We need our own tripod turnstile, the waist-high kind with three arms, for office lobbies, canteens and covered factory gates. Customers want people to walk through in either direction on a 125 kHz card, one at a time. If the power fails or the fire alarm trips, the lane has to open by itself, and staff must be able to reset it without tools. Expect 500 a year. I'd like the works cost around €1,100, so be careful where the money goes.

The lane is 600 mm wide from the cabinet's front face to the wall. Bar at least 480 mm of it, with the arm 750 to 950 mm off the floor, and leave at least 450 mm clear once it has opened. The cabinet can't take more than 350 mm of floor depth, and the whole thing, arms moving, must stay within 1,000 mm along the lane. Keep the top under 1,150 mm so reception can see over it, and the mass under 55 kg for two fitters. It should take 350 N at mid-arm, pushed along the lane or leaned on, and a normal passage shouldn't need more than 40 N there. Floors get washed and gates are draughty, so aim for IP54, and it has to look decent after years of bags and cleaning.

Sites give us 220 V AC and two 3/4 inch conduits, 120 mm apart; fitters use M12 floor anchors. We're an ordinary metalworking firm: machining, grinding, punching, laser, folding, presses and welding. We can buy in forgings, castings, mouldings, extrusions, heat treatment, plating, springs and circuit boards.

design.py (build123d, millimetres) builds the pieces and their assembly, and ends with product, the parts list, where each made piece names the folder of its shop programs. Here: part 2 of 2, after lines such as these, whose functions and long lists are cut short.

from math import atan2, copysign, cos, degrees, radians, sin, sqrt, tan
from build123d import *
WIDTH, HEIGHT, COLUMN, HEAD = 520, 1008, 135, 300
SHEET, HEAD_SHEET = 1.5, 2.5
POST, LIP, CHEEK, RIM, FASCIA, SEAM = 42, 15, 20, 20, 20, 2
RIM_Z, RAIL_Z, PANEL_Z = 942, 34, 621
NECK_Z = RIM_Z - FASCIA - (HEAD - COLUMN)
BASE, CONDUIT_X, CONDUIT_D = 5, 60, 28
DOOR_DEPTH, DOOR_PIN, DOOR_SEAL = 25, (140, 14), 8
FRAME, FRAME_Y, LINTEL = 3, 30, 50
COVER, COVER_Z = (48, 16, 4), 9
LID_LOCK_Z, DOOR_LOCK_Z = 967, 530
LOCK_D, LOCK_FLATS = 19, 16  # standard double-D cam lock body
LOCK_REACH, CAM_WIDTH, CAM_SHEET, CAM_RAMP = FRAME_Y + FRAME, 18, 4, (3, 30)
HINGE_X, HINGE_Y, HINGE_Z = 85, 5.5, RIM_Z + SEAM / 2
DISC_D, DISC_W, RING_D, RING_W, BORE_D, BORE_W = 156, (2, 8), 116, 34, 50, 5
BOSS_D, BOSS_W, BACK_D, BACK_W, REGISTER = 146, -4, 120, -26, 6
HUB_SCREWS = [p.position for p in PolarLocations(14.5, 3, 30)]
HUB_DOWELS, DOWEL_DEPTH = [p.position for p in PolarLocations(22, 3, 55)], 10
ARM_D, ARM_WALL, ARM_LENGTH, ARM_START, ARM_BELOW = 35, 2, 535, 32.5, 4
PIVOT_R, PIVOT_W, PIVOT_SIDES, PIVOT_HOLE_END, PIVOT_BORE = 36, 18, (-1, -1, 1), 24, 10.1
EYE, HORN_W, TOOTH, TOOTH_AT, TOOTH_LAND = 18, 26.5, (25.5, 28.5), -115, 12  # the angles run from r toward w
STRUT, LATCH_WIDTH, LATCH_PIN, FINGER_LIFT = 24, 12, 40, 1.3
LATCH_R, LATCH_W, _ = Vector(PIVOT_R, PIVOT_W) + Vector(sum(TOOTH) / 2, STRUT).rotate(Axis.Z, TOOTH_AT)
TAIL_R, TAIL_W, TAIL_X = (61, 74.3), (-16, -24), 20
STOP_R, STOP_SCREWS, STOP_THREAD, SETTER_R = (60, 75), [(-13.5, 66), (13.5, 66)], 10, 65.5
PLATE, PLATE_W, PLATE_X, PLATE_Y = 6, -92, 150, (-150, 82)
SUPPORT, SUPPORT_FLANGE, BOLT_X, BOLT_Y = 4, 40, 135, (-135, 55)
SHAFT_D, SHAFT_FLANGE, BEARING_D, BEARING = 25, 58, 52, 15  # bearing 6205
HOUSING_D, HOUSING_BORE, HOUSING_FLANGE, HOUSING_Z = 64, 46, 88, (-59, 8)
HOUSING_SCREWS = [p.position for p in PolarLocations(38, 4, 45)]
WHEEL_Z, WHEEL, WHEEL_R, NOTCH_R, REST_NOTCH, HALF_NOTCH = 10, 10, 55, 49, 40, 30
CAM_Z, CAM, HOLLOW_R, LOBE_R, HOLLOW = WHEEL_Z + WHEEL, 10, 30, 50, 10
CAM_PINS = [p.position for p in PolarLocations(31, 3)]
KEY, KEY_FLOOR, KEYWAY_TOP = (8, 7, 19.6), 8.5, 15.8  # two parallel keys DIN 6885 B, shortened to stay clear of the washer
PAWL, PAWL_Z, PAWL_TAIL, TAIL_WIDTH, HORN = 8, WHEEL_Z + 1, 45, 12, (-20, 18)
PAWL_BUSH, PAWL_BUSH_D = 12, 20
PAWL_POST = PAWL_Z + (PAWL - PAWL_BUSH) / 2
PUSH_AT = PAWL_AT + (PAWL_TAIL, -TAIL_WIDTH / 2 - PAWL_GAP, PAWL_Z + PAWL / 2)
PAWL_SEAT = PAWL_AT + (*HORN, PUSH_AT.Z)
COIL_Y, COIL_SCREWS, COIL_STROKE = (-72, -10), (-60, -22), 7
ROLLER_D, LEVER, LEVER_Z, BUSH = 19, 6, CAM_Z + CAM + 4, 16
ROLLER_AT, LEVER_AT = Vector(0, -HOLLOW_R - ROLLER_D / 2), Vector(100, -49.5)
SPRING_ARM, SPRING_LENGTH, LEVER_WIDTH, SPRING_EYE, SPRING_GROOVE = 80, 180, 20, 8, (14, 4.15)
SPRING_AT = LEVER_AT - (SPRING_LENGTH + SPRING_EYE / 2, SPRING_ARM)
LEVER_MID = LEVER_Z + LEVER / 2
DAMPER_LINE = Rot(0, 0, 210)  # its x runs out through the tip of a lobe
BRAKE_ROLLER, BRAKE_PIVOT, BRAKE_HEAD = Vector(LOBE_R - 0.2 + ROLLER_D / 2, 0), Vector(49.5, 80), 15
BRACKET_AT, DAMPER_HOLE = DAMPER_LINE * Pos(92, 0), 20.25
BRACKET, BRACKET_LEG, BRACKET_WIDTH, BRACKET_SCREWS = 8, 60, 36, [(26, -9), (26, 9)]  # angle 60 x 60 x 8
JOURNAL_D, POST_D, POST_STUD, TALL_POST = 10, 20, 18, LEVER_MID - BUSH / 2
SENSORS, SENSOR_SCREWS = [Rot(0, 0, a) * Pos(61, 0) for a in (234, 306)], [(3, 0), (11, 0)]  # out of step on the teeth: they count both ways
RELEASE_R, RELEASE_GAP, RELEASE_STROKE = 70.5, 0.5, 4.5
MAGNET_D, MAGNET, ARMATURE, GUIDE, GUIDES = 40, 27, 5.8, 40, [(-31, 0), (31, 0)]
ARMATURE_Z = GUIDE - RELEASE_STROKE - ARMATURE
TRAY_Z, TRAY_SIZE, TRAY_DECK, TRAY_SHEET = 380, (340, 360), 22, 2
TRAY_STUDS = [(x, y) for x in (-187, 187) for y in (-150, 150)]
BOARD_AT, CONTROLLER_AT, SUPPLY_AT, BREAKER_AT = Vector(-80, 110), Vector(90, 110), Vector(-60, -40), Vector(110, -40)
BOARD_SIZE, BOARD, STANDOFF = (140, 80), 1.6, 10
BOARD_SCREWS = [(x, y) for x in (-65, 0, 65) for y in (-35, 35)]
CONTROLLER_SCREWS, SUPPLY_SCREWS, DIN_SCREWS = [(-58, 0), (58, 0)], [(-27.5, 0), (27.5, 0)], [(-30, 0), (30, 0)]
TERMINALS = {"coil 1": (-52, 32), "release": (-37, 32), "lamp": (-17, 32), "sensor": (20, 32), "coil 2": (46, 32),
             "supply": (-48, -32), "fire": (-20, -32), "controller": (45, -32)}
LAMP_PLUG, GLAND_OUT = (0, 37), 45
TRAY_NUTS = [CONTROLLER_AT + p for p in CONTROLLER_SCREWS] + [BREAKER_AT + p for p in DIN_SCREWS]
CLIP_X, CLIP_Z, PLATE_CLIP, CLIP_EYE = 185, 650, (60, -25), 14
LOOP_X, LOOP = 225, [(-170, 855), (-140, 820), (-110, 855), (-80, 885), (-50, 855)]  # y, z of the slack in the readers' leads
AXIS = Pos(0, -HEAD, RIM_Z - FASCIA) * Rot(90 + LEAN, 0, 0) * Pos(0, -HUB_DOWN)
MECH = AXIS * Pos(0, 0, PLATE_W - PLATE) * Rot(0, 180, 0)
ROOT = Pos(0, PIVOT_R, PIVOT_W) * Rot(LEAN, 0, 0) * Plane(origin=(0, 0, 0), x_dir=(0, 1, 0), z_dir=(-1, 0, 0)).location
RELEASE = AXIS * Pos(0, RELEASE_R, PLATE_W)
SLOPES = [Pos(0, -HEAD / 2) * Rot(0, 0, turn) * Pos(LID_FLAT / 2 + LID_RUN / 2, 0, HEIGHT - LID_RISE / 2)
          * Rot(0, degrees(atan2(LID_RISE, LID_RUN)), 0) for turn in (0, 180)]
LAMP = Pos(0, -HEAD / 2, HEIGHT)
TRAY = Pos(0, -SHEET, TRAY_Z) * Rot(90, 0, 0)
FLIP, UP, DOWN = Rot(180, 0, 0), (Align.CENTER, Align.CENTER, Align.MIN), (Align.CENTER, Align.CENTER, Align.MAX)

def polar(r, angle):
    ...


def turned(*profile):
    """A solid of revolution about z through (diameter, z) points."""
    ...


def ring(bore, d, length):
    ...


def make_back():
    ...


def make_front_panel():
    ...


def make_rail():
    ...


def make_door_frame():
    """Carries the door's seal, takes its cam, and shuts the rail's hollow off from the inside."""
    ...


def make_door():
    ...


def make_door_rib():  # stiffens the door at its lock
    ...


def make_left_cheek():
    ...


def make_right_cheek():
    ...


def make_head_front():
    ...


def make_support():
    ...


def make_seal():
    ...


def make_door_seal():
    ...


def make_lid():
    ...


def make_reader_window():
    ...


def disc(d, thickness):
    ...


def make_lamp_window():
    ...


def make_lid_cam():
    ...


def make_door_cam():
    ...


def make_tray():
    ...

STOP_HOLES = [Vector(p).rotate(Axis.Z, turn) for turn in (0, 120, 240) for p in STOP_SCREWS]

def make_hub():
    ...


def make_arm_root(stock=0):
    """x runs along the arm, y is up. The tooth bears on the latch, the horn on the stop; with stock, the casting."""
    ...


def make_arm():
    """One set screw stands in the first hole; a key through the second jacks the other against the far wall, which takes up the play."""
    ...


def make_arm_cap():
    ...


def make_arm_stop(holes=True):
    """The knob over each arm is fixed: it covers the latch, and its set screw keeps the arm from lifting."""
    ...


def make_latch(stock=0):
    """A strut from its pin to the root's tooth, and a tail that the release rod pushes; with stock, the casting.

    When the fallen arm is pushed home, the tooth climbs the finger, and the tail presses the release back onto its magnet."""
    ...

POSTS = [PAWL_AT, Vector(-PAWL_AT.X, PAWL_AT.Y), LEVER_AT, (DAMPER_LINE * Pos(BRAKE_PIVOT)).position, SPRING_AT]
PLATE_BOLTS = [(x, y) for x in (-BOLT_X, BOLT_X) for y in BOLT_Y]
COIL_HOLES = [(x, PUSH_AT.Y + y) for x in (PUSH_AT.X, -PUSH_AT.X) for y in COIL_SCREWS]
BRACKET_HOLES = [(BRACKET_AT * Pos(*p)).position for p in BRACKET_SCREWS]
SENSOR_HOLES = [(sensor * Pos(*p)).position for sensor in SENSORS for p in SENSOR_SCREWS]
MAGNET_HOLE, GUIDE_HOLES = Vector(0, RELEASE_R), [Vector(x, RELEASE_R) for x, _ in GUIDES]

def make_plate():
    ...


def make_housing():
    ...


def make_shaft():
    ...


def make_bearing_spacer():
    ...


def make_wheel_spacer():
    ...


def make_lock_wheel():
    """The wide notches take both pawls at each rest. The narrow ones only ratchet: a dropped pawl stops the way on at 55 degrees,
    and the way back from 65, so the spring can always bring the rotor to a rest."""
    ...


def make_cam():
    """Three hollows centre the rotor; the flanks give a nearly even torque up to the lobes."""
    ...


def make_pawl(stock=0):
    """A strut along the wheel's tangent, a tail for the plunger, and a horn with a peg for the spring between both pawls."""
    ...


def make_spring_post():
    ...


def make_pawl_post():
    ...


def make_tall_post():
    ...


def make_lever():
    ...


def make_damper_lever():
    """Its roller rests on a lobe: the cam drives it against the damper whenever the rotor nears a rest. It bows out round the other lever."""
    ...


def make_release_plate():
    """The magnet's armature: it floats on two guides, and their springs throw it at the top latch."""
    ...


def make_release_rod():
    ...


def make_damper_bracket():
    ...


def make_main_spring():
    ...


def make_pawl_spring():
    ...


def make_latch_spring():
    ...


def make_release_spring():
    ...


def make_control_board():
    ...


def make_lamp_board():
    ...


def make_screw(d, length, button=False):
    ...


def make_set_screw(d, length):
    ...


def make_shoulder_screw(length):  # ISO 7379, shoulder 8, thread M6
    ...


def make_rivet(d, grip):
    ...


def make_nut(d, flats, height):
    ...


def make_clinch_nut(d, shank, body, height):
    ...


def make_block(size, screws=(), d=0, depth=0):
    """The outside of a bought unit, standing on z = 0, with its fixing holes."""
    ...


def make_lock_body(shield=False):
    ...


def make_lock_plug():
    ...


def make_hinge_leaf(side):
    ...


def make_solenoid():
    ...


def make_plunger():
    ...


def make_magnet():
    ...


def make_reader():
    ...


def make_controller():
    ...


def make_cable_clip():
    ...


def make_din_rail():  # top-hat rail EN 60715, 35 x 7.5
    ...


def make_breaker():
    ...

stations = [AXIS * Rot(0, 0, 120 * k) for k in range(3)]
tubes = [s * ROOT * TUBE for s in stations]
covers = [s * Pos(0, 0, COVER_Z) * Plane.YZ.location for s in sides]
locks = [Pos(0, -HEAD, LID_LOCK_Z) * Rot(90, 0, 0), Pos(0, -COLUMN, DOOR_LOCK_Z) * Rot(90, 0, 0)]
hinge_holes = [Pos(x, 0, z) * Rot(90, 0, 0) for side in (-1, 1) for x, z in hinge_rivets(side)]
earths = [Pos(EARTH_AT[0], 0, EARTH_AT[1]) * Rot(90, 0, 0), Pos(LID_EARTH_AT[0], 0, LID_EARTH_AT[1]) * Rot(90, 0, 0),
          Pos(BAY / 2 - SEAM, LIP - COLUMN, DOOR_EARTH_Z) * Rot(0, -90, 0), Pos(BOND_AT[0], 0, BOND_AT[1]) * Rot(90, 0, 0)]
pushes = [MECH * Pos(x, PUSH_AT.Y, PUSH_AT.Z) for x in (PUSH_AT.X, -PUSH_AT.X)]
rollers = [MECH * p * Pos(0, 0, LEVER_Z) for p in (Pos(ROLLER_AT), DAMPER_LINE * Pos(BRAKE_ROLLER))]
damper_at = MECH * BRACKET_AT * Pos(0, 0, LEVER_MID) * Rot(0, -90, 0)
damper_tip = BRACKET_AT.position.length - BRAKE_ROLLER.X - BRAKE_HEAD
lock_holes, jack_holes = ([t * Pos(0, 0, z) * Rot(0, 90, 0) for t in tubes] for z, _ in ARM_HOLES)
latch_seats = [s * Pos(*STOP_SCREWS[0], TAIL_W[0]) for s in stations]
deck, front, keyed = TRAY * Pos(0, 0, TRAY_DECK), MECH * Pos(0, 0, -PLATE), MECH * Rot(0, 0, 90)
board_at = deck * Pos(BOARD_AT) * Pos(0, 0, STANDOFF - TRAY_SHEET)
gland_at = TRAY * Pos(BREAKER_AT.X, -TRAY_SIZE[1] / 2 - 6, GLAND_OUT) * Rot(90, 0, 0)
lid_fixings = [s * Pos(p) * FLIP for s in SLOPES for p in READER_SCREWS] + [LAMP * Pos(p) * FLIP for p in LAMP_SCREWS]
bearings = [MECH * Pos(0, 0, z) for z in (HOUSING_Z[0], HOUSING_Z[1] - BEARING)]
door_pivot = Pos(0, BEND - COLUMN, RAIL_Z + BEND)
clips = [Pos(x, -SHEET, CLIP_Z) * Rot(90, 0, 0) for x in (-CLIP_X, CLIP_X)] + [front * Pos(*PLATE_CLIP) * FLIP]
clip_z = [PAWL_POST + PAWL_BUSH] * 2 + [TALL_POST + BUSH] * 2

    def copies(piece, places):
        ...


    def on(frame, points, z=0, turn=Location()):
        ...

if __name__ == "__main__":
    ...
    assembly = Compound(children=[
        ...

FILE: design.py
        *copies(make_screw(4, 10, True), [c * Pos(0, 0, COVER[2]) for c in covers]),  # Cover screw
        Location() * make_back(),  # Back-1
        Pos(0, -COLUMN, PANEL_Z) * make_front_panel(),  # Front panel-1
        Pos(0, -COLUMN) * make_rail(),  # Rail-1
        Pos(0, FRAME_Y + FRAME - COLUMN) * Rot(90, 0, 0) * make_door_frame(),  # Door frame-1
        Pos(0, FRAME_Y - COLUMN, (RAIL_Z + PANEL_Z) / 2) * Rot(90, 0, 0) * make_door_seal(),  # Door seal-1
        Pos(-WIDTH / 2, 0, NECK_Z) * Plane.YZ.location * make_left_cheek(),  # Left cheek-1
        Pos(WIDTH / 2, 0, NECK_Z) * Plane.YZ.location * make_right_cheek(),  # Right cheek-1
        Location() * make_head_front(),  # Head front-1
        *copies(make_support(), on(AXIS, [(x - SUPPORT_FLANGE / 2 - SUPPORT, 0) for x in (-BOLT_X, BOLT_X)])),  # Support
        *copies(make_clinch_nut(6, 8.75, 11.1, 4.1), on(AXIS, PLATE_BOLTS, PLATE_W + SUPPORT)),  # Support nut
        Pos(0, -HEAD / 2, RIM_Z) * make_seal(),  # Seal-1
        Pos(0, -HEAD / 2) * make_lid(),  # Lid-1
        *copies(make_reader_window(), SLOPES),  # Reader window
        LAMP * make_lamp_window(),  # Lamp window-1
        *copies(ring(3, 4.2, STANDOFF), lid_fixings + on(deck * Pos(BOARD_AT), BOARD_SCREWS, -TRAY_SHEET)),  # Standoff
        *copies(make_reader(), [s * Pos(0, 0, -STANDOFF - 2) for s in SLOPES]),  # Reader
        LAMP * Pos(0, 0, -STANDOFF - BOARD) * make_lamp_board(),  # Lamp board-1
        *copies(make_screw(3, 8), [p * Pos(0, 0, STANDOFF + (2 if i < 4 else BOARD)) for i, p in enumerate(lid_fixings)]
                + on(board_at, BOARD_SCREWS, BOARD)),  # Board screw
        *copies(make_hinge_leaf(-1), [Pos(x, HINGE_Y, HINGE_Z) for x in (-HINGE_X, HINGE_X)]),  # Hinge
        *copies(make_hinge_leaf(1), [Pos(x, HINGE_Y, HINGE_Z) for x in (-HINGE_X, HINGE_X)]),  # Hinge leaf
        *copies(make_rivet(5, SHEET + 3), [p * Pos(0, 0, SHEET) for p in hinge_holes]),  # Hinge rivet
        Pos(0, -COLUMN, RAIL_Z) * Rot(90, 180, 0) * make_door(),  # Door-1
        Pos(0, SHEET - COLUMN, DOOR_LOCK_Z + LIP) * make_door_rib(),  # Door rib-1
        *copies(disc(5, 10), [Pos(side * DOOR_PIN[0], DOOR_PIN[1] - COLUMN, RAIL_Z + SHEET) * FLIP for side in (-1, 1)]),  # Door pin
        locks[0] * make_lock_body(),  # Lid lock-1
        locks[0] * make_lock_plug(),  # Lid lock plug-1
        locks[1] * make_lock_body(True),  # Door lock-1
        locks[1] * make_lock_plug(),  # Door lock plug-1
        *copies(make_nut(LOCK_D, 22, 4), [p * Pos(0, 0, -SHEET) * FLIP for p in locks]),  # Lock nut
        locks[0] * Pos(0, 0, -LOCK_REACH - CAM_SHEET) * make_lid_cam(),  # Lid cam-1
        locks[1] * Pos(0, 0, -LOCK_REACH - CAM_SHEET) * Rot(0, 0, 90) * make_door_cam(),  # Door cam-1
        *copies(make_screw(5, 8, True), [p * Pos(0, 0, -LOCK_REACH - CAM_SHEET) * FLIP for p in locks]),  # Lock screw
        AXIS * make_hub(),  # Hub-1
        *copies(make_screw(8, 35), on(AXIS, HUB_SCREWS, BORE_W)),  # Hub screw
        *copies(disc(8, 2 * DOWEL_DEPTH), on(AXIS, HUB_DOWELS, BACK_W + REGISTER - DOWEL_DEPTH)),  # Hub dowel
        AXIS * Pos(0, 0, BORE_W) * turned((0, -10), (4, -10), (4, 0), (15, 0), (15, 15), (0, 15)),  # Buffer-1
        *copies(make_arm_root(), [s * ROOT for s in stations]),  # Arm root
        *copies(make_arm(), tubes),  # Arm
        *copies(make_arm_cap(), [t * Pos(0, 0, ARM_LENGTH - SHEET) for t in tubes]),  # Arm cap
        *copies(make_set_screw(6, 12), [p * Pos(0, 0, ARM_D / 2 - 0.3) for p in lock_holes] + [p * Pos(0, 0, -3.3) for p in jack_holes]),  # Arm screw
        *copies(turned((0, 0), (10, 0), (10, 60), (6, 60), (6, 50), (0, 50)),
                [s * Pos(-PIVOT_HOLE_END * side, PIVOT_R, PIVOT_W) * Rot(0, 90 * side, 0) for s, side in zip(stations, PIVOT_SIDES)]),  # Pivot pin
        *copies(make_arm_stop(), stations),  # Arm stop
        *copies(make_screw(5, 20), on(AXIS, STOP_HOLES, BOSS_W, FLIP)),  # Stop screw
        *copies(make_set_screw(6, 10), [s * Pos(0, SETTER_R, HORN_W - 0.1) for s in stations]),  # Setting screw
        *copies(make_latch(), stations),  # Latch
        *copies(disc(8, LATCH_PIN), [s * Pos(-LATCH_PIN / 2, LATCH_R, LATCH_W) * Rot(0, 90, 0) for s in stations]),  # Latch pin
        *copies(make_latch_spring(), latch_seats),  # Latch spring
        MECH * make_plate(),  # Plate-1
        *copies(ring(6.4, 12, 1.6), on(MECH, PLATE_BOLTS)),  # Plate washer
        *copies(make_screw(6, 16), on(MECH, PLATE_BOLTS, 1.6)),  # Plate screw
        MECH * make_housing(),  # Housing-1
        *copies(make_screw(5, 14), on(front, HOUSING_SCREWS, turn=FLIP)),  # Housing screw
        *copies(ring(33.8, BEARING_D, BEARING), bearings),  # Bearing outer
        *copies(ring(SHAFT_D, 33.6, BEARING), bearings),  # Bearing inner
        MECH * make_shaft(),  # Shaft-1
        MECH * Pos(0, 0, HOUSING_Z[0] + BEARING) * make_bearing_spacer(),  # Bearing spacer-1
        MECH * Pos(0, 0, HOUSING_Z[1]) * make_wheel_spacer(),  # Wheel spacer-1

        *copies(make_block(KEY), [MECH * Pos(0, side * (KEY_FLOOR + KEY[1] / 2), WHEEL_Z + 0.2) for side in (1, -1)]),  # Key
        keyed * Pos(0, 0, WHEEL_Z) * make_lock_wheel(),  # Lock wheel-1
        keyed * Pos(0, 0, CAM_Z) * make_cam(),  # Cam-1
        *copies(ring(3.6, 6.04, WHEEL + CAM), on(keyed, CAM_PINS, WHEEL_Z)),  # Cam pin
        MECH * Pos(0, 0, CAM_Z + CAM) * ring(17, 40, 6),  # Shaft washer-1
        MECH * Pos(0, 0, CAM_Z + CAM + 6) * make_nut(16, 24, 19.6),  # Shaft nut-1
        *copies(make_pawl_post(), on(MECH, POSTS[:2])),  # Pawl post
        *copies(make_tall_post(), on(MECH, POSTS[2:4])),  # Tall post
        MECH * Pos(SPRING_AT) * make_spring_post(),  # Spring post-1
        *copies(make_nut(10, 16, 11.4), on(front, POSTS, turn=FLIP)),  # Post nut
        *copies(ring(8, 16, 1), [MECH * Pos(p.X, p.Y, z + 0.25) for p, z in zip(POSTS, clip_z)]),  # Post clip
        *copies(make_pawl(), on(MECH, POSTS[:1], PAWL_Z) + on(MECH, POSTS[1:2], PAWL_Z + PAWL, Rot(0, 180, 0))),  # Pawl
        *copies(ring(JOURNAL_D, PAWL_BUSH_D + 0.3, PAWL_BUSH), on(MECH, POSTS[:2], PAWL_POST)),  # Pawl bush
        *copies(make_solenoid(), pushes),  # Solenoid
        *copies(make_plunger(), [p * Rot(-90, 0, 0) for p in pushes]),  # Plunger
        *copies(make_screw(4, 10), on(front, COIL_HOLES, turn=FLIP)),  # Solenoid screw
        MECH * Pos(PAWL_SEAT) * Rot(0, -90, 0) * make_pawl_spring(),  # Pawl spring-1
        MECH * Pos(LEVER_AT) * Pos(0, 0, LEVER_Z) * make_lever(),  # Lever-1
        MECH * DAMPER_LINE * Pos(BRAKE_PIVOT) * Pos(0, 0, LEVER_Z) * make_damper_lever(),  # Damper lever-1
        *copies(ring(JOURNAL_D, 14.04, BUSH), on(MECH, POSTS[2:4], TALL_POST)),  # Lever bush

        *copies(turned((0, -12.2), (12, -12.2), (12, 0), (8, 0), (8, 20), (0, 20)), rollers),  # Roller stud
        *copies(ring(12.1, ROLLER_D, 11), [p * Pos(0, 0, -11.6) for p in rollers]),  # Roller
        *copies(ring(8.4, 21, 4), [p * Pos(0, 0, LEVER) for p in rollers]),  # Roller washer
        *copies(make_nut(8, 13, 9.2), [p * Pos(0, 0, LEVER + 4) for p in rollers]),  # Roller nut
        MECH * Pos(SPRING_AT) * Pos(0, 0, LEVER_MID) * Rot(0, 90, 0) * make_main_spring(),  # Main spring-1
        MECH * BRACKET_AT * make_damper_bracket(),  # Damper bracket-1
        *copies(make_screw(6, 14), on(MECH, BRACKET_HOLES, BRACKET)),  # Bracket screw
        damper_at * turned((0, -90), (20, -90), (20, 10), (6.1, 10), (6.1, -45), (0, -45)),  # Damper-1
        damper_at * turned((0, -40), (6, -40), (6, damper_tip - 6), (12, damper_tip - 6), (12, damper_tip - 3),
                           (6, damper_tip), (0, damper_tip)),  # Damper rod-1
        *copies(make_nut(20, 24, 6), [damper_at * Pos(0, 0, -BRACKET) * FLIP, damper_at]),  # Damper nut
        *copies(make_block((30, 16, 8), SENSOR_SCREWS, 3.4), [MECH * p for p in SENSORS]),  # Sensor
        *copies(make_screw(3, 14), on(MECH, SENSOR_HOLES, 8)),  # Sensor screw
        RELEASE * ring(5.3, 12, ARMATURE_Z - MAGNET),  # Magnet washer-1
        RELEASE * Pos(0, 0, ARMATURE_Z - MAGNET) * make_magnet(),  # Magnet-1
        MECH * Pos(MAGNET_HOLE) * make_screw(5, 16),  # Magnet screw-1
        RELEASE * Pos(0, 0, ARMATURE_Z) * make_release_plate(),  # Release plate-1
        RELEASE * Pos(0, 0, ARMATURE_Z + ARMATURE) * make_release_rod(),  # Release rod-1
        *copies(make_release_spring(), on(RELEASE, GUIDES)),  # Release spring
        *copies(make_shoulder_screw(GUIDE), on(RELEASE, GUIDES)),  # Release screw
        TRAY * make_tray(),  # Tray-1
        *copies(make_clinch_nut(4, 5.4, 7.9, 2), on(deck, TRAY_NUTS, -TRAY_SHEET, FLIP)),  # Tray nut
        *copies(make_cable_clip(), clips),  # Cable clip
        *copies(disc(5, 12), on(TRAY, TRAY_STUDS, -SHEET) + earths),  # Stud
        *copies(make_nut(5, 8, 4.7), on(TRAY, TRAY_STUDS, TRAY_SHEET) + [p * Pos(0, 0, SHEET + 1) for p in earths]),  # Stud nut
        *copies(ring(5.3, 10, 1), [p * Pos(0, 0, SHEET) for p in earths]),  # Earth lug
        board_at * make_control_board(),  # Control board-1
        deck * Pos(CONTROLLER_AT) * make_controller(),  # Controller-1
        *copies(make_screw(4, 8), on(deck, TRAY_NUTS[:2], 3) + on(deck, TRAY_NUTS[2:], 1)),  # Tray screw
        deck * Pos(SUPPLY_AT) * make_block((99, 97, 30), SUPPLY_SCREWS, 3, 6),  # Supply-1
        *copies(make_screw(3, 5), on(deck * Pos(SUPPLY_AT), SUPPLY_SCREWS, -TRAY_SHEET, FLIP)),  # Supply screw
        deck * Pos(BREAKER_AT) * make_din_rail(),  # DIN rail-1
        deck * Pos(BREAKER_AT) * make_breaker(),  # Breaker-1
        gland_at * turned((9, -8), (16, -8), (16, 0), (21, 0), (21, 20), (15, 25), (9, 25)),  # Gland-1
        gland_at * Pos(0, 0, -TRAY_SHEET) * FLIP * make_nut(16, 24, 5),  # Gland nut-1
    ])

    # ---- How it is held, moves and goes together

    def n(name, *numbers):
        return [f"{name}-{i}" for i in numbers]

    def at(frame, *point):
        return list((frame * Pos(*point)).position) if point else list(frame.position)

    def way(frame, *direction):
        return list((frame * Pos(*direction)).position - frame.position)

    def put(names, direction=(0, 0, 1), travel=40):
        return {"put": [names] if isinstance(names, str) else names, "from": list(direction), "travel": travel}

    def group(name, first, *steps):
        return {"group": name, "steps": [{"put": [first]}, *steps]}

    def made(material, finish, *names):
        return {name: {"folder": name.lower().replace(" ", "_"), "material": material, "finish": finish} for name in names}

    def unit(name, material, finish, grams, *threads):
        return {"bought": name, "material": material, "finish": finish, "grams": grams, "threads": list(threads)}

    def thread(d, pitch, start, end, male=False, xy=(0, 0)):
        return {"male": male, "d": d, "pitch": pitch, "from": [*xy, start], "to": [*xy, end]}

    def hinge(name, on, moves, frame, axis=(0, 0, 1), **more):
        return {"name": name, "type": "hinge", "on": on, "moves": moves, "at": at(frame), "axis": way(frame, *axis), **more}

    def slide(name, on, moves, frame, axis, **more):
        return {**hinge(name, on, moves, frame, axis, **more), "type": "slide"}

    INOX, STEEL = "stainless steel 304", "mild steel S235"
    LOCK_THREAD, PLUG_THREAD = thread(LOCK_D, 1, 0, -20, True), thread(5, 0.8, -LOCK_REACH - CAM_SHEET, -LOCK_REACH + 7)
    LID_LOCK, DOOR_LOCK = "sealed cam lock 19 x 33, quarter turn", "sealed cam lock 19 x 33 with shield, quarter turn"
    HINGE, ROLLER = "torque hinge 60 x 60, 3.5 N m, stop at 100 degrees", "cam follower KR19"
    SOLENOID = "push solenoid 24 V 36 W at 25 % duty, coned plunger, 30 N at 6 mm, spring return"
    DAMPER = "adjustable hydraulic speed controller M20 x 1.5, 25 mm stroke, 200 N at 25 mm/s, spring return"
    OUT, IN, ALONG, ACROSS = way(AXIS, 0, 0, 1), way(MECH, 0, 0, 1), way(MECH, 0, 1, 0), way(MECH, 1, 0, 0)
    LEFT, RIGHT, FORE, AFT, BELOW = (-1, 0, 0), (1, 0, 0), (0, -1, 0), (0, 1, 0), (0, 0, -1)
    ARMS, PAWLS, LEVERS = (1, 2, 3), (1, 2), ((1, "Lever"), (2, "Damper lever"))

    def back_of(direction):
        return [-c for c in direction]

    def cable(d, colour, *points, free=None):
        """A cable through points of the frame; the first free[1] of them move with the body free[0]."""
        p = [Vector(q) for q in points]
        ways = [(b - a).normalized() for a, b in zip(p[:1] + p, p[1:] + p[-1:])]
        return {"d": d, "finish": f"{colour} plastic",
                "through": [[free[0] if free and i < free[1] else "frame", list(q), list(w)] for i, (q, w) in enumerate(zip(p, ways))]}

    def pair(*points, d=1.6, colours=("red", "black"), apart=2.5):
        return [cable(d, colour, *[Vector(q) + (dx, 0, 0) for q in points]) for colour, dx in zip(colours, (-apart, apart))]

    def terminal(name):
        x, y = TERMINALS[name]
        return at(board_at, x, 2 * y, 8), at(board_at, x, y, BOARD + 2)

    def held(clip, k):
        """The way down through a cable clip, for the k-th of its five cables."""
        dx, dz = polar(4.5, 72 * k)
        return [at(clips[clip], dx, y, CLIP_EYE + dz) for y in (25, -25)]

    breaker, supply, controller = (deck * Pos(p) * Pos(0, 0, 20) for p in (BREAKER_AT, SUPPLY_AT, CONTROLLER_AT))
    lugs, MAINS = [at(p, 0, 4, SHEET + 0.5) for p in earths], {"d": 2.6, "colours": ("brown", "blue")}
    split = at(gland_at, 0, 0, -30)

    product = {
        "name": "Tripod turnstile",
        "yearly": 500,
        "pieces": {
            # Outside screws and pins are A2 stainless
            # Screws of the rotor and the mechanism go in with threadlocker; the shaft nut takes 40 N m
            # Tooth, nose, finger and tail of each drop arm, its pins, and the pawls' tips are greased with MoS2 paste
            **made(INOX, "stainless steel", "Base", "Post", "Cable cover", "Back", "Front panel", "Rail", "Left cheek", "Right cheek",
                   "Head front", "Support", "Lid", "Door", "Door frame", "Door rib", "Lid cam", "Door cam", "Arm stop", "Arm", "Arm cap"),
            **made("acrylic", "#3c4c66 plastic", "Reader window", "Lamp window"),
            **made("foam", "black rubber", "Seal", "Door seal"),
            **made("aluminium 6061-T6", "aluminium", "Hub", "Housing"),
            **made("alloy steel 42CrMo4", "blackened steel", "Arm root", "Latch"),  # black zinc flake
            **made(STEEL, "zinc steel", "Plate", "Lever", "Damper lever", "Damper bracket", "Release plate", "Bearing spacer", "Wheel spacer"),
            **made("steel C45", "zinc steel", "Shaft", "Pawl post", "Tall post", "Spring post"),
            **made("alloy steel 42CrMo4", "zinc steel", "Release rod"),
            **made("case-hardening steel 16MnCr5", "zinc steel", "Lock wheel", "Cam", "Pawl"),
            **made("spring steel", "blackened steel", "Main spring", "Pawl spring", "Release spring"),  # phosphated wire, oiled
            **made(INOX, "stainless steel", "Latch spring"),
            **made("galvanised steel DX51D", "zinc steel", "Tray"),
            **made("FR4", "green plastic", "Control board", "Lamp board"),
            **{name: {"bought": size} for name, size in {
                "Cover screw": "ISO7380 M4x10", "Board screw": "ISO4762 M3x8", "Hinge rivet": "RIVET 5x4.5",
                "Lock screw": "ISO7380 M5x8", "Hub screw": "ISO4762 M8x35",
                "Hub dowel": "ISO2338 8x20", "Latch pin": "ISO2338 8x40", "Arm screw": "ISO4026 M6x12", "Setting screw": "ISO4026 M6x10",
                "Stop screw": "ISO4762 M5x20", "Plate washer": "ISO7089 M6", "Plate screw": "ISO4762 M6x16", "Housing screw": "ISO4762 M5x14",
                "Bearing outer": "BEARING 6205", "Bearing inner": "BEARING 6205", "Tray nut": "CLINCH M4", "Shaft nut": "ISO7040 M16",
                "Post nut": "ISO7040 M10", "Post clip": "DIN6799 8", "Solenoid screw": "ISO4762 M4x10",
                "Roller nut": "ISO7040 M8", "Sensor screw": "ISO4762 M3x14",
                "Magnet screw": "ISO4762 M5x16", "Stud nut": "ISO4032 M5", "Tray screw": "ISO4762 M4x8",
                "Bracket screw": "ISO4762 M6x14", "Supply screw": "ISO4762 M3x5", "Gland": "GLAND M16"}.items()},
            **{name: {"bought": size, "material": "stainless steel 420", "finish": "stainless steel"} for name, size in {
                "Cover nut": "CLINCH M4", "Support nut": "CLINCH M6", "Stud": "STUD M5x12", "Standoff": "STANDOFF M3x10"}.items()},
            "Gland nut": unit("gland lock nut M16 x 1.5", "PA6", "grey plastic", 2, thread(16, 1.5, 0, 5)),
            "Shaft washer": unit("heavy washer DIN 7349 17 x 40 x 6", "steel", "zinc steel", 48),
            "Roller washer": unit("heavy washer DIN 7349 8.4 x 21 x 4", "steel", "zinc steel", 9),
            "Cam pin": unit("spring pin ISO 8752 6x20", "spring steel", "blackened steel", 2.8),
            "Door pin": unit("dowel pin ISO 2338 5x10 A2", INOX, "stainless steel", 1.6),
            "Buffer": unit("polyurethane buffer 15 x 15, 90 Shore A, stud M4 x 10", "TPU", "black rubber", 6, thread(4, 0.7, 0, -10, True)),
            "Grommet": unit("push-in cable grommet for a 28 hole", "rubber EPDM", "black rubber", 6),
            "Blanking plug": unit("push-in blind grommet for a 28 hole", "rubber EPDM", "black rubber", 7),
            "Cable clip": unit("self-adhesive tie base 25 x 25 with cable tie", "PA6", "white plastic", 2),
            "Earth lug": unit("ring terminal M5 for an earth lead", "copper", "tin", 0.5),
            "Lid lock": unit(LID_LOCK, "zinc", "chrome", 35, LOCK_THREAD),
            "Lid lock plug": unit(LID_LOCK, "zinc", "chrome", 20, PLUG_THREAD),
            "Door lock": unit(DOOR_LOCK, "zinc", "#55554f paint", 40, LOCK_THREAD),
            "Door lock plug": unit(DOOR_LOCK, "zinc", "#55554f paint", 20, PLUG_THREAD),
            "Lock nut": unit("cam lock nut M19 x 1", "steel", "zinc steel", 5, thread(LOCK_D, 1, 0, 4)),
            "Hinge": unit(HINGE, INOX, "stainless steel", 60),
            "Hinge leaf": unit(HINGE, INOX, "stainless steel", 45),
            "Pivot pin": unit("hardened pull-out dowel ISO 8735 10x60 C1", "stainless steel 420", "stainless steel", 35),
            "Key": unit("parallel key DIN 6885 B 8x7x20", "steel C45", "steel", 8),
            "Solenoid": unit(SOLENOID, "steel", "zinc steel", 330, *[thread(4, 0.7, -PUSH_AT.Z, 7 - PUSH_AT.Z, xy=(0, y)) for y in COIL_SCREWS]),
            "Plunger": unit(SOLENOID, "steel", "steel", 48),
            "Pawl bush": unit("polyurethane bush 10 x 20 x 12, 95 Shore A, on a steel sleeve", "TPU", "black rubber", 6),
            "Magnet": unit("holding magnet 40 x 27, 24 V 5.5 W, 550 N", "steel", "zinc steel", 220, thread(5, 0.8, 0, 10)),
            "Magnet washer": unit("rubber washer 5.3 x 12", "rubber EPDM", "black rubber", 0.3),
            "Release screw": unit("shoulder screw ISO 7379 8 x 40, M6", "steel", "blackened steel", 22, thread(6, 1, 0, -9.5, True)),
            "Lever bush": unit("sintered bronze bush 10 x 14 x 16", "sintered bronze", "bronze", 8),
            "Roller stud": unit(ROLLER, "bearing steel 100Cr6", "steel", 16, thread(8, 1.25, 10, 20, True)),
            "Roller": unit(ROLLER, "bearing steel 100Cr6", "steel", 14),
            "Damper": unit(DAMPER, "steel", "blackened steel", 190, thread(20, 1.5, -90, 10, True)),
            "Damper rod": unit(DAMPER, "steel", "chrome", 20),
            "Damper nut": unit("lock nut M20 x 1.5", "steel", "blackened steel", 9, thread(20, 1.5, 0, 6)),
            "Sensor": unit("flat inductive proximity sensor 24 V NPN, 4 mm range", "PBT-GF30", "black plastic", 20),
            "Reader": unit("125 kHz card reader module 24 V 1 W, Wiegand", "ABS", "black plastic", 70),
            "Controller": unit("two-reader access controller 24 V 3 W", "ABS", "grey plastic", 180),
            "Supply": unit("enclosed power supply 230 V to 24 V 75 W, fused, with terminal cover", "aluminium", "aluminium", 250,
                           *[thread(3, 0.5, 0, 6, xy=p) for p in SUPPLY_SCREWS]),
            "DIN rail": unit("top-hat rail 35 x 7.5 x 80", "steel", "zinc steel", 25),
            "Breaker": unit("two-pole circuit breaker 230 V C6, 6 A, clip-on", "PA6 V0", "white plastic", 200)},
        "bodies": {
            "frame": [],
            "rotor": ["Hub-1", "Buffer-1", "Shaft-1", "Bearing spacer-1", "Wheel spacer-1", "Lock wheel-1", "Cam-1", "Shaft washer-1", "Shaft nut-1",
                      *n("Bearing inner", 1, 2), *n("Key", 1, 2), *n("Stop screw", *range(1, 7)),
                      *[c for name in ("Hub screw", "Hub dowel", "Cam pin", "Pivot pin", "Latch pin", "Latch spring", "Arm stop", "Setting screw")
                        for c in n(name, *ARMS)]],
            **{f"arm {k}": [f"Arm root-{k}", f"Arm-{k}", f"Arm cap-{k}", *n("Arm screw", k, k + 3)] for k in ARMS},
            **{f"latch {k}": [f"Latch-{k}"] for k in ARMS},
            **{f"pawl {k}": [f"Pawl-{k}", f"Pawl bush-{k}"] for k in PAWLS},
            **{f"plunger {k}": [f"Plunger-{k}"] for k in PAWLS},
            **{name.lower(): [f"{name}-1", *[f"{c}-{k}" for c in ("Lever bush", "Roller stud", "Roller washer", "Roller nut")]] for k, name in LEVERS},
            **{f"roller {k}": [f"Roller-{k}"] for k, _ in LEVERS},
            "damper": ["Damper rod-1"],
            "release": ["Release plate-1", "Release rod-1"],
            "lid": ["Lid-1", "Lamp window-1", "Lamp board-1", "Lid lock-1", "Lock nut-1", "Stud-6", "Stud nut-6", "Earth lug-2",
                    *n("Reader window", 1, 2), *n("Reader", 1, 2), *n("Hinge leaf", 1, 2), *n("Standoff", *range(1, 8)),
                    *n("Board screw", *range(1, 8)), *n("Hinge rivet", 5, 6, 7, 8)],
            "lid lock": ["Lid lock plug-1", "Lid cam-1", "Lock screw-1"],
            "door": ["Door-1", "Door rib-1", *n("Door pin", 1, 2), "Door lock-1", "Lock nut-2", "Stud-7", "Stud nut-7", "Earth lug-3"],
            "door lock": ["Door lock plug-1", "Door cam-1", "Lock screw-2"]},
        "joins": [
            # TIG welds; the corners and bend reliefs of lid, cheeks and door are welded shut too, and brushed
            # The base is welded without a break to the back and to both faces of the posts' rear lips
            *[[a, b, "weld"] for a in n("Post", 1, 2) for b in ("Base-1", "Back-1", "Rail-1", "Front panel-1", "Door frame-1")],
            *[["Door frame-1", b, "weld"] for b in ("Base-1", "Rail-1", "Front panel-1")], ["Back-1", "Base-1", "weld"],
            *[[c, "Door-1", "weld"] for c in ("Door rib-1", *n("Door pin", 1, 2))],
            *[[a, b, "weld"] for a in ("Right cheek-1", "Left cheek-1", *n("Support", 1, 2)) for b in ("Back-1", "Head front-1")],
            ["Right cheek-1", "Post-1", "weld"], ["Left cheek-1", "Post-2", "weld"], ["Head front-1", "Front panel-1", "weld"],
            *[[f"Arm cap-{k}", f"Arm-{k}", "weld"] for k in ARMS],
            *[[c, host, "press"] for host, some in {
                "Post-1": ["Cover nut-1"], "Post-2": ["Cover nut-2"], "Support-1": n("Support nut", 1, 2), "Support-2": n("Support nut", 3, 4),
                "Back-1": n("Stud", 1, 2, 3, 4, 5, 8), "Door-1": ["Stud-7"],
                "Tray-1": n("Standoff", *range(8, 14)) + n("Tray nut", 1, 2, 3, 4), "Base-1": ["Grommet-1", "Blanking plug-1"],
                "Lid-1": n("Standoff", *range(1, 8)) + ["Stud-6"],
                "Hub-1": n("Pivot pin", *ARMS) + n("Latch pin", *ARMS) + n("Hub dowel", *ARMS), "Housing-1": ["Bearing outer-2"],
                "Shaft-1": n("Bearing inner", 1, 2), "Lever-1": ["Lever bush-1"], "Damper lever-1": ["Lever bush-2"],
                "Pawl-1": ["Pawl bush-1"], "Pawl-2": ["Pawl bush-2"], "Release plate-1": ["Release rod-1"],
                "Lock wheel-1": n("Cam pin", *ARMS), "Cam-1": n("Cam pin", *ARMS)}.items() for c in some],
            *[[c, "Lid-1", "glue"] for c in ("Lamp window-1", *n("Reader window", 1, 2))],  # on foam tape all round
            *[["Seal-1", c, "glue"] for c in ("Head front-1", "Back-1", "Left cheek-1", "Right cheek-1")], ["Door seal-1", "Door frame-1", "glue"],
            *[[f"Cable clip-{k}", c, "glue"] for k, c in enumerate(("Back-1", "Back-1", "Plate-1"), 1)],
            ["Breaker-1", "DIN rail-1", "clamp"]],  # its sprung slider clips behind the rail

        "joints": [
            # One plunger is enough for one way, while the other pawl ratchets
            hinge("turn", "frame", "rotor", AXIS, after={f"plunger {k}": COIL_STROKE for k in PAWLS}),
            # Only the arm on top can be freed. It falls until its tooth meets the latch's finger; pushed home from there, it cocks the release
            *[hinge(f"drop {k}", "rotor", f"arm {k}", s * ROOT, BELOW, range=[0, 97], holds_by=[f"Latch-{k}", f"Arm root-{k}"],
                    after={"turn": 120 * (1 - k), "release": RELEASE_STROKE}) for k, s in zip(ARMS, stations)],
            *[hinge(f"latch {k}", "rotor", f"latch {k}", s * Pos(0, LATCH_R, LATCH_W), RIGHT, range=[-3.5, 11]) for k, s in zip(ARMS, stations)],
            *[hinge(f"pawl {k}", "frame", f"pawl {k}", MECH * Pos(p), (0, 0, hand), range=[0, 9]) for k, p, hand in zip(PAWLS, POSTS, (1, -1))],
            # Coil and return spring place each plunger; it has no brake
            *[slide(f"plunger {k}", "frame", f"plunger {k}", p, AFT, range=[0, COIL_STROKE], holds_by=[f"Solenoid-{k}", f"Plunger-{k}"])
              for k, p in zip(PAWLS, pushes)],
            hinge("lever", "frame", "lever", MECH * Pos(LEVER_AT), range=[0, 12]),
            hinge("damper lever", "frame", "damper lever", MECH * Pos(POSTS[3]), range=[-15, 0]),
            *[hinge(f"roller {k}", name.lower(), f"roller {k}", p) for (k, name), p in zip(LEVERS, rollers)],
            slide("damper", "frame", "damper", damper_at, (0, 0, 1), range=[-1.5, 23.5]),
            slide("release", "frame", "release", RELEASE, (0, 0, 1), range=[0, RELEASE_STROKE], holds_by=["Magnet-1", "Release plate-1"]),
            hinge("lid", "frame", "lid", Pos(0, HINGE_Y, HINGE_Z), LEFT, range=[0, 100], after={"lid lock": 90}, holds_by=["Hinge-1", "Hinge leaf-1"]),
            hinge("lid lock", "lid", "lid lock", locks[0], BELOW, range=[0, 90], holds_by=["Lid lock-1", "Lid lock plug-1"]),
            # The door has no hinge: it tilts out on its lower edge, and is then lifted off its pins
            hinge("door", "frame", "door", door_pivot, RIGHT, range=[0, 10], after={"door lock": 90}, holds_by="hand"),
            hinge("door lock", "door", "door lock", locks[1], range=[0, 90], holds_by=["Door lock-1", "Door lock plug-1"])],
        "followers": [{"joint": "lever", "between": ["Roller-1", "Cam-1"], "toward": -1},
                      {"joint": "damper lever", "between": ["Roller-2", "Cam-1"], "toward": -1},
                      {"joint": "damper", "between": ["Damper rod-1", "Damper lever-1"], "toward": 1},
                      *[{"joint": f"pawl {k}", "between": [f"Pawl-{k}", "Lock wheel-1", f"Plunger-{k}"], "toward": -1} for k in PAWLS],
                      *[{"joint": f"latch {k}", "between": [f"Latch-{k}", f"Arm root-{k}", "Release rod-1"], "toward": -1} for k in ARMS]],
        "bends": [["Buffer-1", f"{name}-{k}"] for name in ("Arm", "Arm root") for k in ARMS],
        "springs": [
            {"copy": "Main spring-1", "from": ["frame", at(MECH, SPRING_AT + (0, 0, LEVER_MID))],
             "to": ["lever", at(MECH, SPRING_AT + (SPRING_LENGTH, 0, LEVER_MID))]},
            {"copy": "Pawl spring-1", "from": ["pawl 1", at(MECH, PAWL_SEAT)], "to": ["pawl 2", at(MECH, PAWL_SEAT - (2 * PAWL_SEAT.X, 0))]},
            *[{"copy": f"Latch spring-{k}", "from": [f"latch {k}", at(s)], "to": ["rotor", at(s, 0, 0, BOSS_W - TAIL_W[0])]}
              for k, s in zip(ARMS, latch_seats)],
            *[{"copy": f"Release spring-{k}", "from": ["frame", at(RELEASE, *p, 0)], "to": ["release", at(RELEASE, *p, ARMATURE_Z)]}
              for k, p in enumerate(GUIDES, 1)]],
        "order": [
            {"put": ["Base-1"]},
            group("right post", "Post-1", put("Cover nut-1", LEFT, 60)), put("@right post"),
            group("left post", "Post-2", put("Cover nut-2", RIGHT, 60)), put("@left post"),
            put("Door frame-1", FORE, 60), put("Rail-1", FORE, 60), put("Front panel-1", FORE, 60),
            group("back", "Back-1", put(n("Stud", 1, 2, 3, 4, 5, 8), AFT)), put("@back", AFT),
            put("Right cheek-1", RIGHT, 60), put("Left cheek-1", LEFT, 60),

            *[step for k in (1, 2) for step in (group(f"support {k}", f"Support-{k}", put(n("Support nut", 2 * k - 1, 2 * k), OUT, 90)),
                                                put(f"@support {k}", (0, -1, 0.5), 400))],
            put("Head front-1", FORE, 200), put(["Grommet-1", "Blanking plug-1"], travel=20), put(n("Cable clip", 1, 2), FORE),
            *[put(f"{name}-{k}", side) for k, side in ((1, RIGHT), (2, LEFT)) for name in ("Cable cover", "Cover screw")],
            group("tray", "Tray-1", put(n("Standoff", *range(8, 14)) + n("Tray nut", 1, 2, 3, 4), AFT), put("Supply-1", FORE), put(n("Supply screw", 1, 2), AFT),
                  put(["Control board-1", "Controller-1", "DIN rail-1"], FORE), put(n("Board screw", *range(8, 14)) + n("Tray screw", 1, 2, 3, 4), FORE),
                  {"put": ["Breaker-1"], "path": [[70, 0, 0], [0, -30, 0]]}, put("Gland-1", BELOW), put("Gland nut-1", travel=20)),
            put("@tray", FORE, 200), put(n("Earth lug", 1, 4), FORE), put(n("Stud nut", 1, 2, 3, 4, 5, 8), FORE), put("Door seal-1", FORE),
            group("door", "Door-1", put("Door rib-1", AFT), put(n("Door pin", 1, 2)), put("Stud-7", RIGHT), put("Earth lug-3", LEFT), put("Stud nut-7", LEFT),
                  put(["Door lock-1", "Door lock plug-1"], FORE), put("Lock nut-2", AFT)),
            {"put": ["@door"], "turn": {"at": at(door_pivot), "axis": RIGHT, "angle": 8}, "path": [[0, -2, 14], [0, -60, 0]]},
            # The cam is screwed to the loose door, which goes in with its lock open
            {"put": ["Door cam-1"], "path": [[0, 20, 0], [0, 0, 450]]}, {"put": ["Lock screw-2"], "path": [[0, 20, 0], [0, 0, 450]]},
            group("mechanism", "Plate-1",
                  group("spindle", "Shaft-1", put(["Bearing outer-1", "Bearing inner-1"], IN, 130), put("Bearing spacer-1", IN, 130),
                        put("Housing-1", IN, 130), put(["Bearing outer-2", "Bearing inner-2"], IN, 80)),
                  put("@spindle", IN, 90), put(n("Housing screw", 1, 2, 3, 4), OUT, 60), put("Cable clip-3", OUT, 60),
                  put("Wheel spacer-1", IN, 60), put("Key-1", ALONG, 80), put("Key-2", back_of(ALONG), 80),
                  put(n("Sensor", 1, 2), IN, 60), put(n("Sensor screw", 1, 2, 3, 4), IN, 60),
                  # On the bench the pins are pressed into the wheel, and the cam onto them, over a keyed mandrel that lines up bores and keyways
                  group("wheel", "Lock wheel-1", put(n("Cam pin", *ARMS), IN), put("Cam-1", IN)),
                  put("@wheel", IN, 60), put("Shaft washer-1", IN), put("Shaft nut-1", IN),
                  put(n("Pawl post", 1, 2) + n("Tall post", 1, 2) + ["Spring post-1"], IN, 80), put(n("Post nut", *range(1, 6)), OUT, 70),
                  put("Magnet washer-1", OUT, 80), put("Magnet-1", OUT, 80), put("Magnet screw-1", IN, 70), put(n("Release spring", 1, 2), OUT, 80),
                  group("release", "Release plate-1", put("Release rod-1", OUT)), put("@release", OUT, 60), put(n("Release screw", 1, 2), OUT, 90),
                  *[group(f"pawl {k}", f"Pawl-{k}", put(f"Pawl bush-{k}", IN)) for k in PAWLS],
                  {"group": "pawls", "steps": [{"put": ["@pawl 1"]}, put("Pawl spring-1", back_of(ACROSS), 10), put("@pawl 2", back_of(ACROSS), 10)]},
                  put("@pawls", IN, 50), *[put([f"Solenoid-{k}", f"Plunger-{k}"], IN, 60) for k in PAWLS], put(n("Solenoid screw", 1, 2, 3, 4), OUT, 70),
                  put("Damper bracket-1", IN, 60), put(n("Bracket screw", 1, 2), IN, 60), put("Damper nut-2", IN),
                  put(["Damper-1", "Damper rod-1"], way(damper_at, 0, 0, -1), 35), put("Damper nut-1", way(damper_at, 0, 0, -1), 90),
                  *[step for k, name in LEVERS for step in (
                      group(name.lower(), f"{name}-1", put(f"Lever bush-{k}", IN), put([f"Roller stud-{k}", f"Roller-{k}"], OUT),
                            put(f"Roller washer-{k}", IN), put(f"Roller nut-{k}", IN)), put(f"@{name.lower()}", IN))],
                  # The main spring is stretched and hooked into the lever's eye and the post's groove
                  put("Main spring-1", IN), put(n("Post clip", 1, 2), ALONG, 30), put(n("Post clip", 3, 4), ACROSS, 15)),
            put("@mechanism", travel=220), put(n("Plate washer", 1, 2, 3, 4), IN, 20), put(n("Plate screw", 1, 2, 3, 4), IN, 25),
            # Each setting screw is run up against its horn, in trials with the arm dropped, until the latch only just falls in
            group("rotor", "Hub-1", put(n("Hub dowel", *ARMS), IN), put(n("Arm stop", *ARMS), OUT), put(n("Stop screw", *range(1, 7)), IN),
                  put(n("Setting screw", *ARMS), OUT), put(n("Arm root", *ARMS), OUT, 60),
                  *[put(f"Pivot pin-{k}", way(s, side, 0, 0), 90) for k, s, side in zip(ARMS, stations, PIVOT_SIDES)],
                  put(n("Latch spring", *ARMS), IN), put(n("Latch", *ARMS), IN, 50),
                  *[put(f"Latch pin-{k}", way(s, 1, 0, 0), 90) for k, s in zip(ARMS, stations)]),
            put("@rotor", OUT, 60), put(n("Hub screw", *ARMS), OUT, 100), put("Buffer-1", OUT, 100),
            *[step for k, tube in zip(ARMS, tubes) for step in (
                put(f"Arm screw-{k + 3}", way(tube, -1, 0, 0), 20), group(f"tube {k}", f"Arm-{k}", put(f"Arm cap-{k}", way(tube, 0, 0, 1))),
                put(f"@tube {k}", way(tube, 0, 0, 1), 60), put(f"Arm screw-{k}", way(tube, 1, 0, 0), 20))],
            put("Seal-1", travel=60),
            group("lid", "Lid-1", put("Stud-6", AFT), put("Earth lug-2", FORE), put("Stud nut-6", FORE),
                  put(n("Standoff", 5, 6, 7)), put("Lamp window-1"), put("Lamp board-1", BELOW, 70), put(n("Board screw", 5, 6, 7), BELOW, 70),
                  *[step for k, s in zip((1, 2), SLOPES) for step in (
                      put(n("Standoff", 2 * k - 1, 2 * k), way(s, 0, 0, 1)), put(f"Reader window-{k}", way(s, 0, 0, 1)),
                      put(f"Reader-{k}", way(s, 0, 0, -1), 60), put(n("Board screw", 2 * k - 1, 2 * k), way(s, 0, 0, -1), 60))],
                  put(["Lid lock-1", "Lid lock plug-1"], FORE), put("Lock nut-1", AFT), put("Lid cam-1", AFT), put("Lock screw-1", AFT)),
            # The lid goes straight down with its lock open
            {"put": ["@lid"], "path": [[-16, 0, 0], [0, 0, 80]]},
            put(["Hinge-1", "Hinge leaf-1"], AFT), put(["Hinge-2", "Hinge leaf-2"], AFT), put(n("Hinge rivet", *range(1, 9)), AFT)],
        "cables": [
            cable(7, "black", (CONDUIT_X, -COLUMN / 2, 0), (CONDUIT_X, -COLUMN / 2, 40), at(gland_at, 0, 0, 45), at(gland_at), split),  # mains, three cores
            *[cable(2.6, colour, split, at(breaker, x, -70, 0), at(breaker, x, -40.5, 0)) for colour, x in zip(MAINS["colours"], (-9, 9))],
            *pair(at(breaker, 0, 40.5, 0), at(breaker, -30, 75, 0), at(supply, 30, 80, 0), at(supply, 30, 48.5, 0), **MAINS, apart=6),
            cable(2.6, "green", split, (70, -50, 215), (62, -25, 160), lugs[0]),
            cable(2.6, "green", at(supply, 30, -48.5, 0), (-20, -45, 200), (45, -25, 160), lugs[0]),
            cable(2.6, "green", lugs[2], (211, -116, 160), (185, -116, 170), (120, -90, 60), (110, -20, 135), lugs[3], free=("door", 3)),
            cable(2.6, "green", lugs[1], (20, -8, 990), (60, -40, 980), (150, -70, 920), (205, -30, 870), *held(1, 0),
                  (205, -40, 560), (205, -40, 200), (175, -15, 135), lugs[3], free=("lid", 3)),
            *pair(at(supply, -35, 48.5, 0), at(supply, -40, 65, 0), *terminal("supply")),
            cable(1.6, "red", *[Vector(terminal("fire")[end]) + (x, 0, 0) for end, x in ((1, -2.5), (0, -6), (0, 6), (1, 2.5))]),
            cable(4.5, "grey", at(controller, -30, -45, 0), at(controller, -60, -70, 0), *terminal("controller")),  # 24 V, 0 V and two contacts
            *[c for k, p, x in zip(PAWLS, pushes, (-178, 178)) for c in pair(
                at(p, 0, -35, PUSH_AT.Z), at(p, 0, -35, 35), (x, -120, 935), (x, -70, 800), *held(k - 1, 1), *terminal(f"coil {k}"))],
            *pair(at(RELEASE, -14, -14, 20), at(AXIS, -30, 38, -72), at(AXIS, -55, 10, -74), *held(2, 0)[::-1],
                  at(AXIS, -75, -110, -55), (-100, -70, 700), *held(0, 2), *terminal("release")),
            *[cable(3, "black", at(MECH * p, 15, 0, 4), at(MECH * p, 70, 0, 4 * k), at(MECH, -110, -112, 4 * k), at(MECH, -165, -112, 4 * k),
                    (170, -55 - k, 780), *held(1, k), *terminal("sensor")) for k, p in enumerate(SENSORS, 2)],  # 24 V, 0 V and signal
            cable(4.5, "grey", at(LAMP, *LAMP_PLUG, 2 - STANDOFF), (0, -70, 990), (-120, -45, 975), (-200, -90, 900), (-190, -45, 850), *held(0, 3),
                  *terminal("lamp"), free=("lid", 3)),  # 24 V and three lamp returns
            # Each reader's lead, power and Wiegand, hangs in a loop beside the mechanism, which pays out as the lid opens
            *[cable(4.5, "grey", at(s, 0, 0, -STANDOFF - 2), at(s, 0, 0, -50), *[(copysign(LOOP_X, x), *p) for p in LOOP], (x, -40, 790),
                    *held(x > 0, 4), at(controller, x / 10, 75, 0), at(controller, x / 10, 45, 0), free=("lid", 2))
              for s, x in zip(SLOPES, (198, -205))]],
        "show": [
            {"light": True, "seconds": 0.3}, {"move": {"plunger 1": COIL_STROKE}, "seconds": 0.2},
            {"move": {"turn": -120}, "seconds": 1.4}, {"move": {"plunger 1": 0}, "seconds": 0.2},
            {"move": {"plunger 2": COIL_STROKE}, "seconds": 0.2}, {"move": {"turn": 0}, "seconds": 1.4}, {"move": {"plunger 2": 0}, "seconds": 0.2},
            {"light": False, "seconds": 0.3}, {"move": {"release": RELEASE_STROKE}, "seconds": 0.2}, {"move": {"drop 1": 83}, "seconds": 1.2}],  # a power cut
        "carries": [{"on": ["Arm-1"], "newtons": 400, "way": RIGHT}],
        # IP54 is the rating aimed at, and is missed: the hub's rim and slots are only sheltered by the head, and the cable covers lie in sealant
        "spec": {"size": [780, 848, 1010], "grams": 45000, "volts": 220, "watts": 60, "ip": 54,
                 "loads": [{"on": "Arm-1", "newtons": 400, "way": BELOW, "at": at(tubes[0], 0, 0, ARM_LENGTH / 2)}]},
        "stands": False, "mounted": ["Base-1"],  # on the installer's four M12 anchors
    }
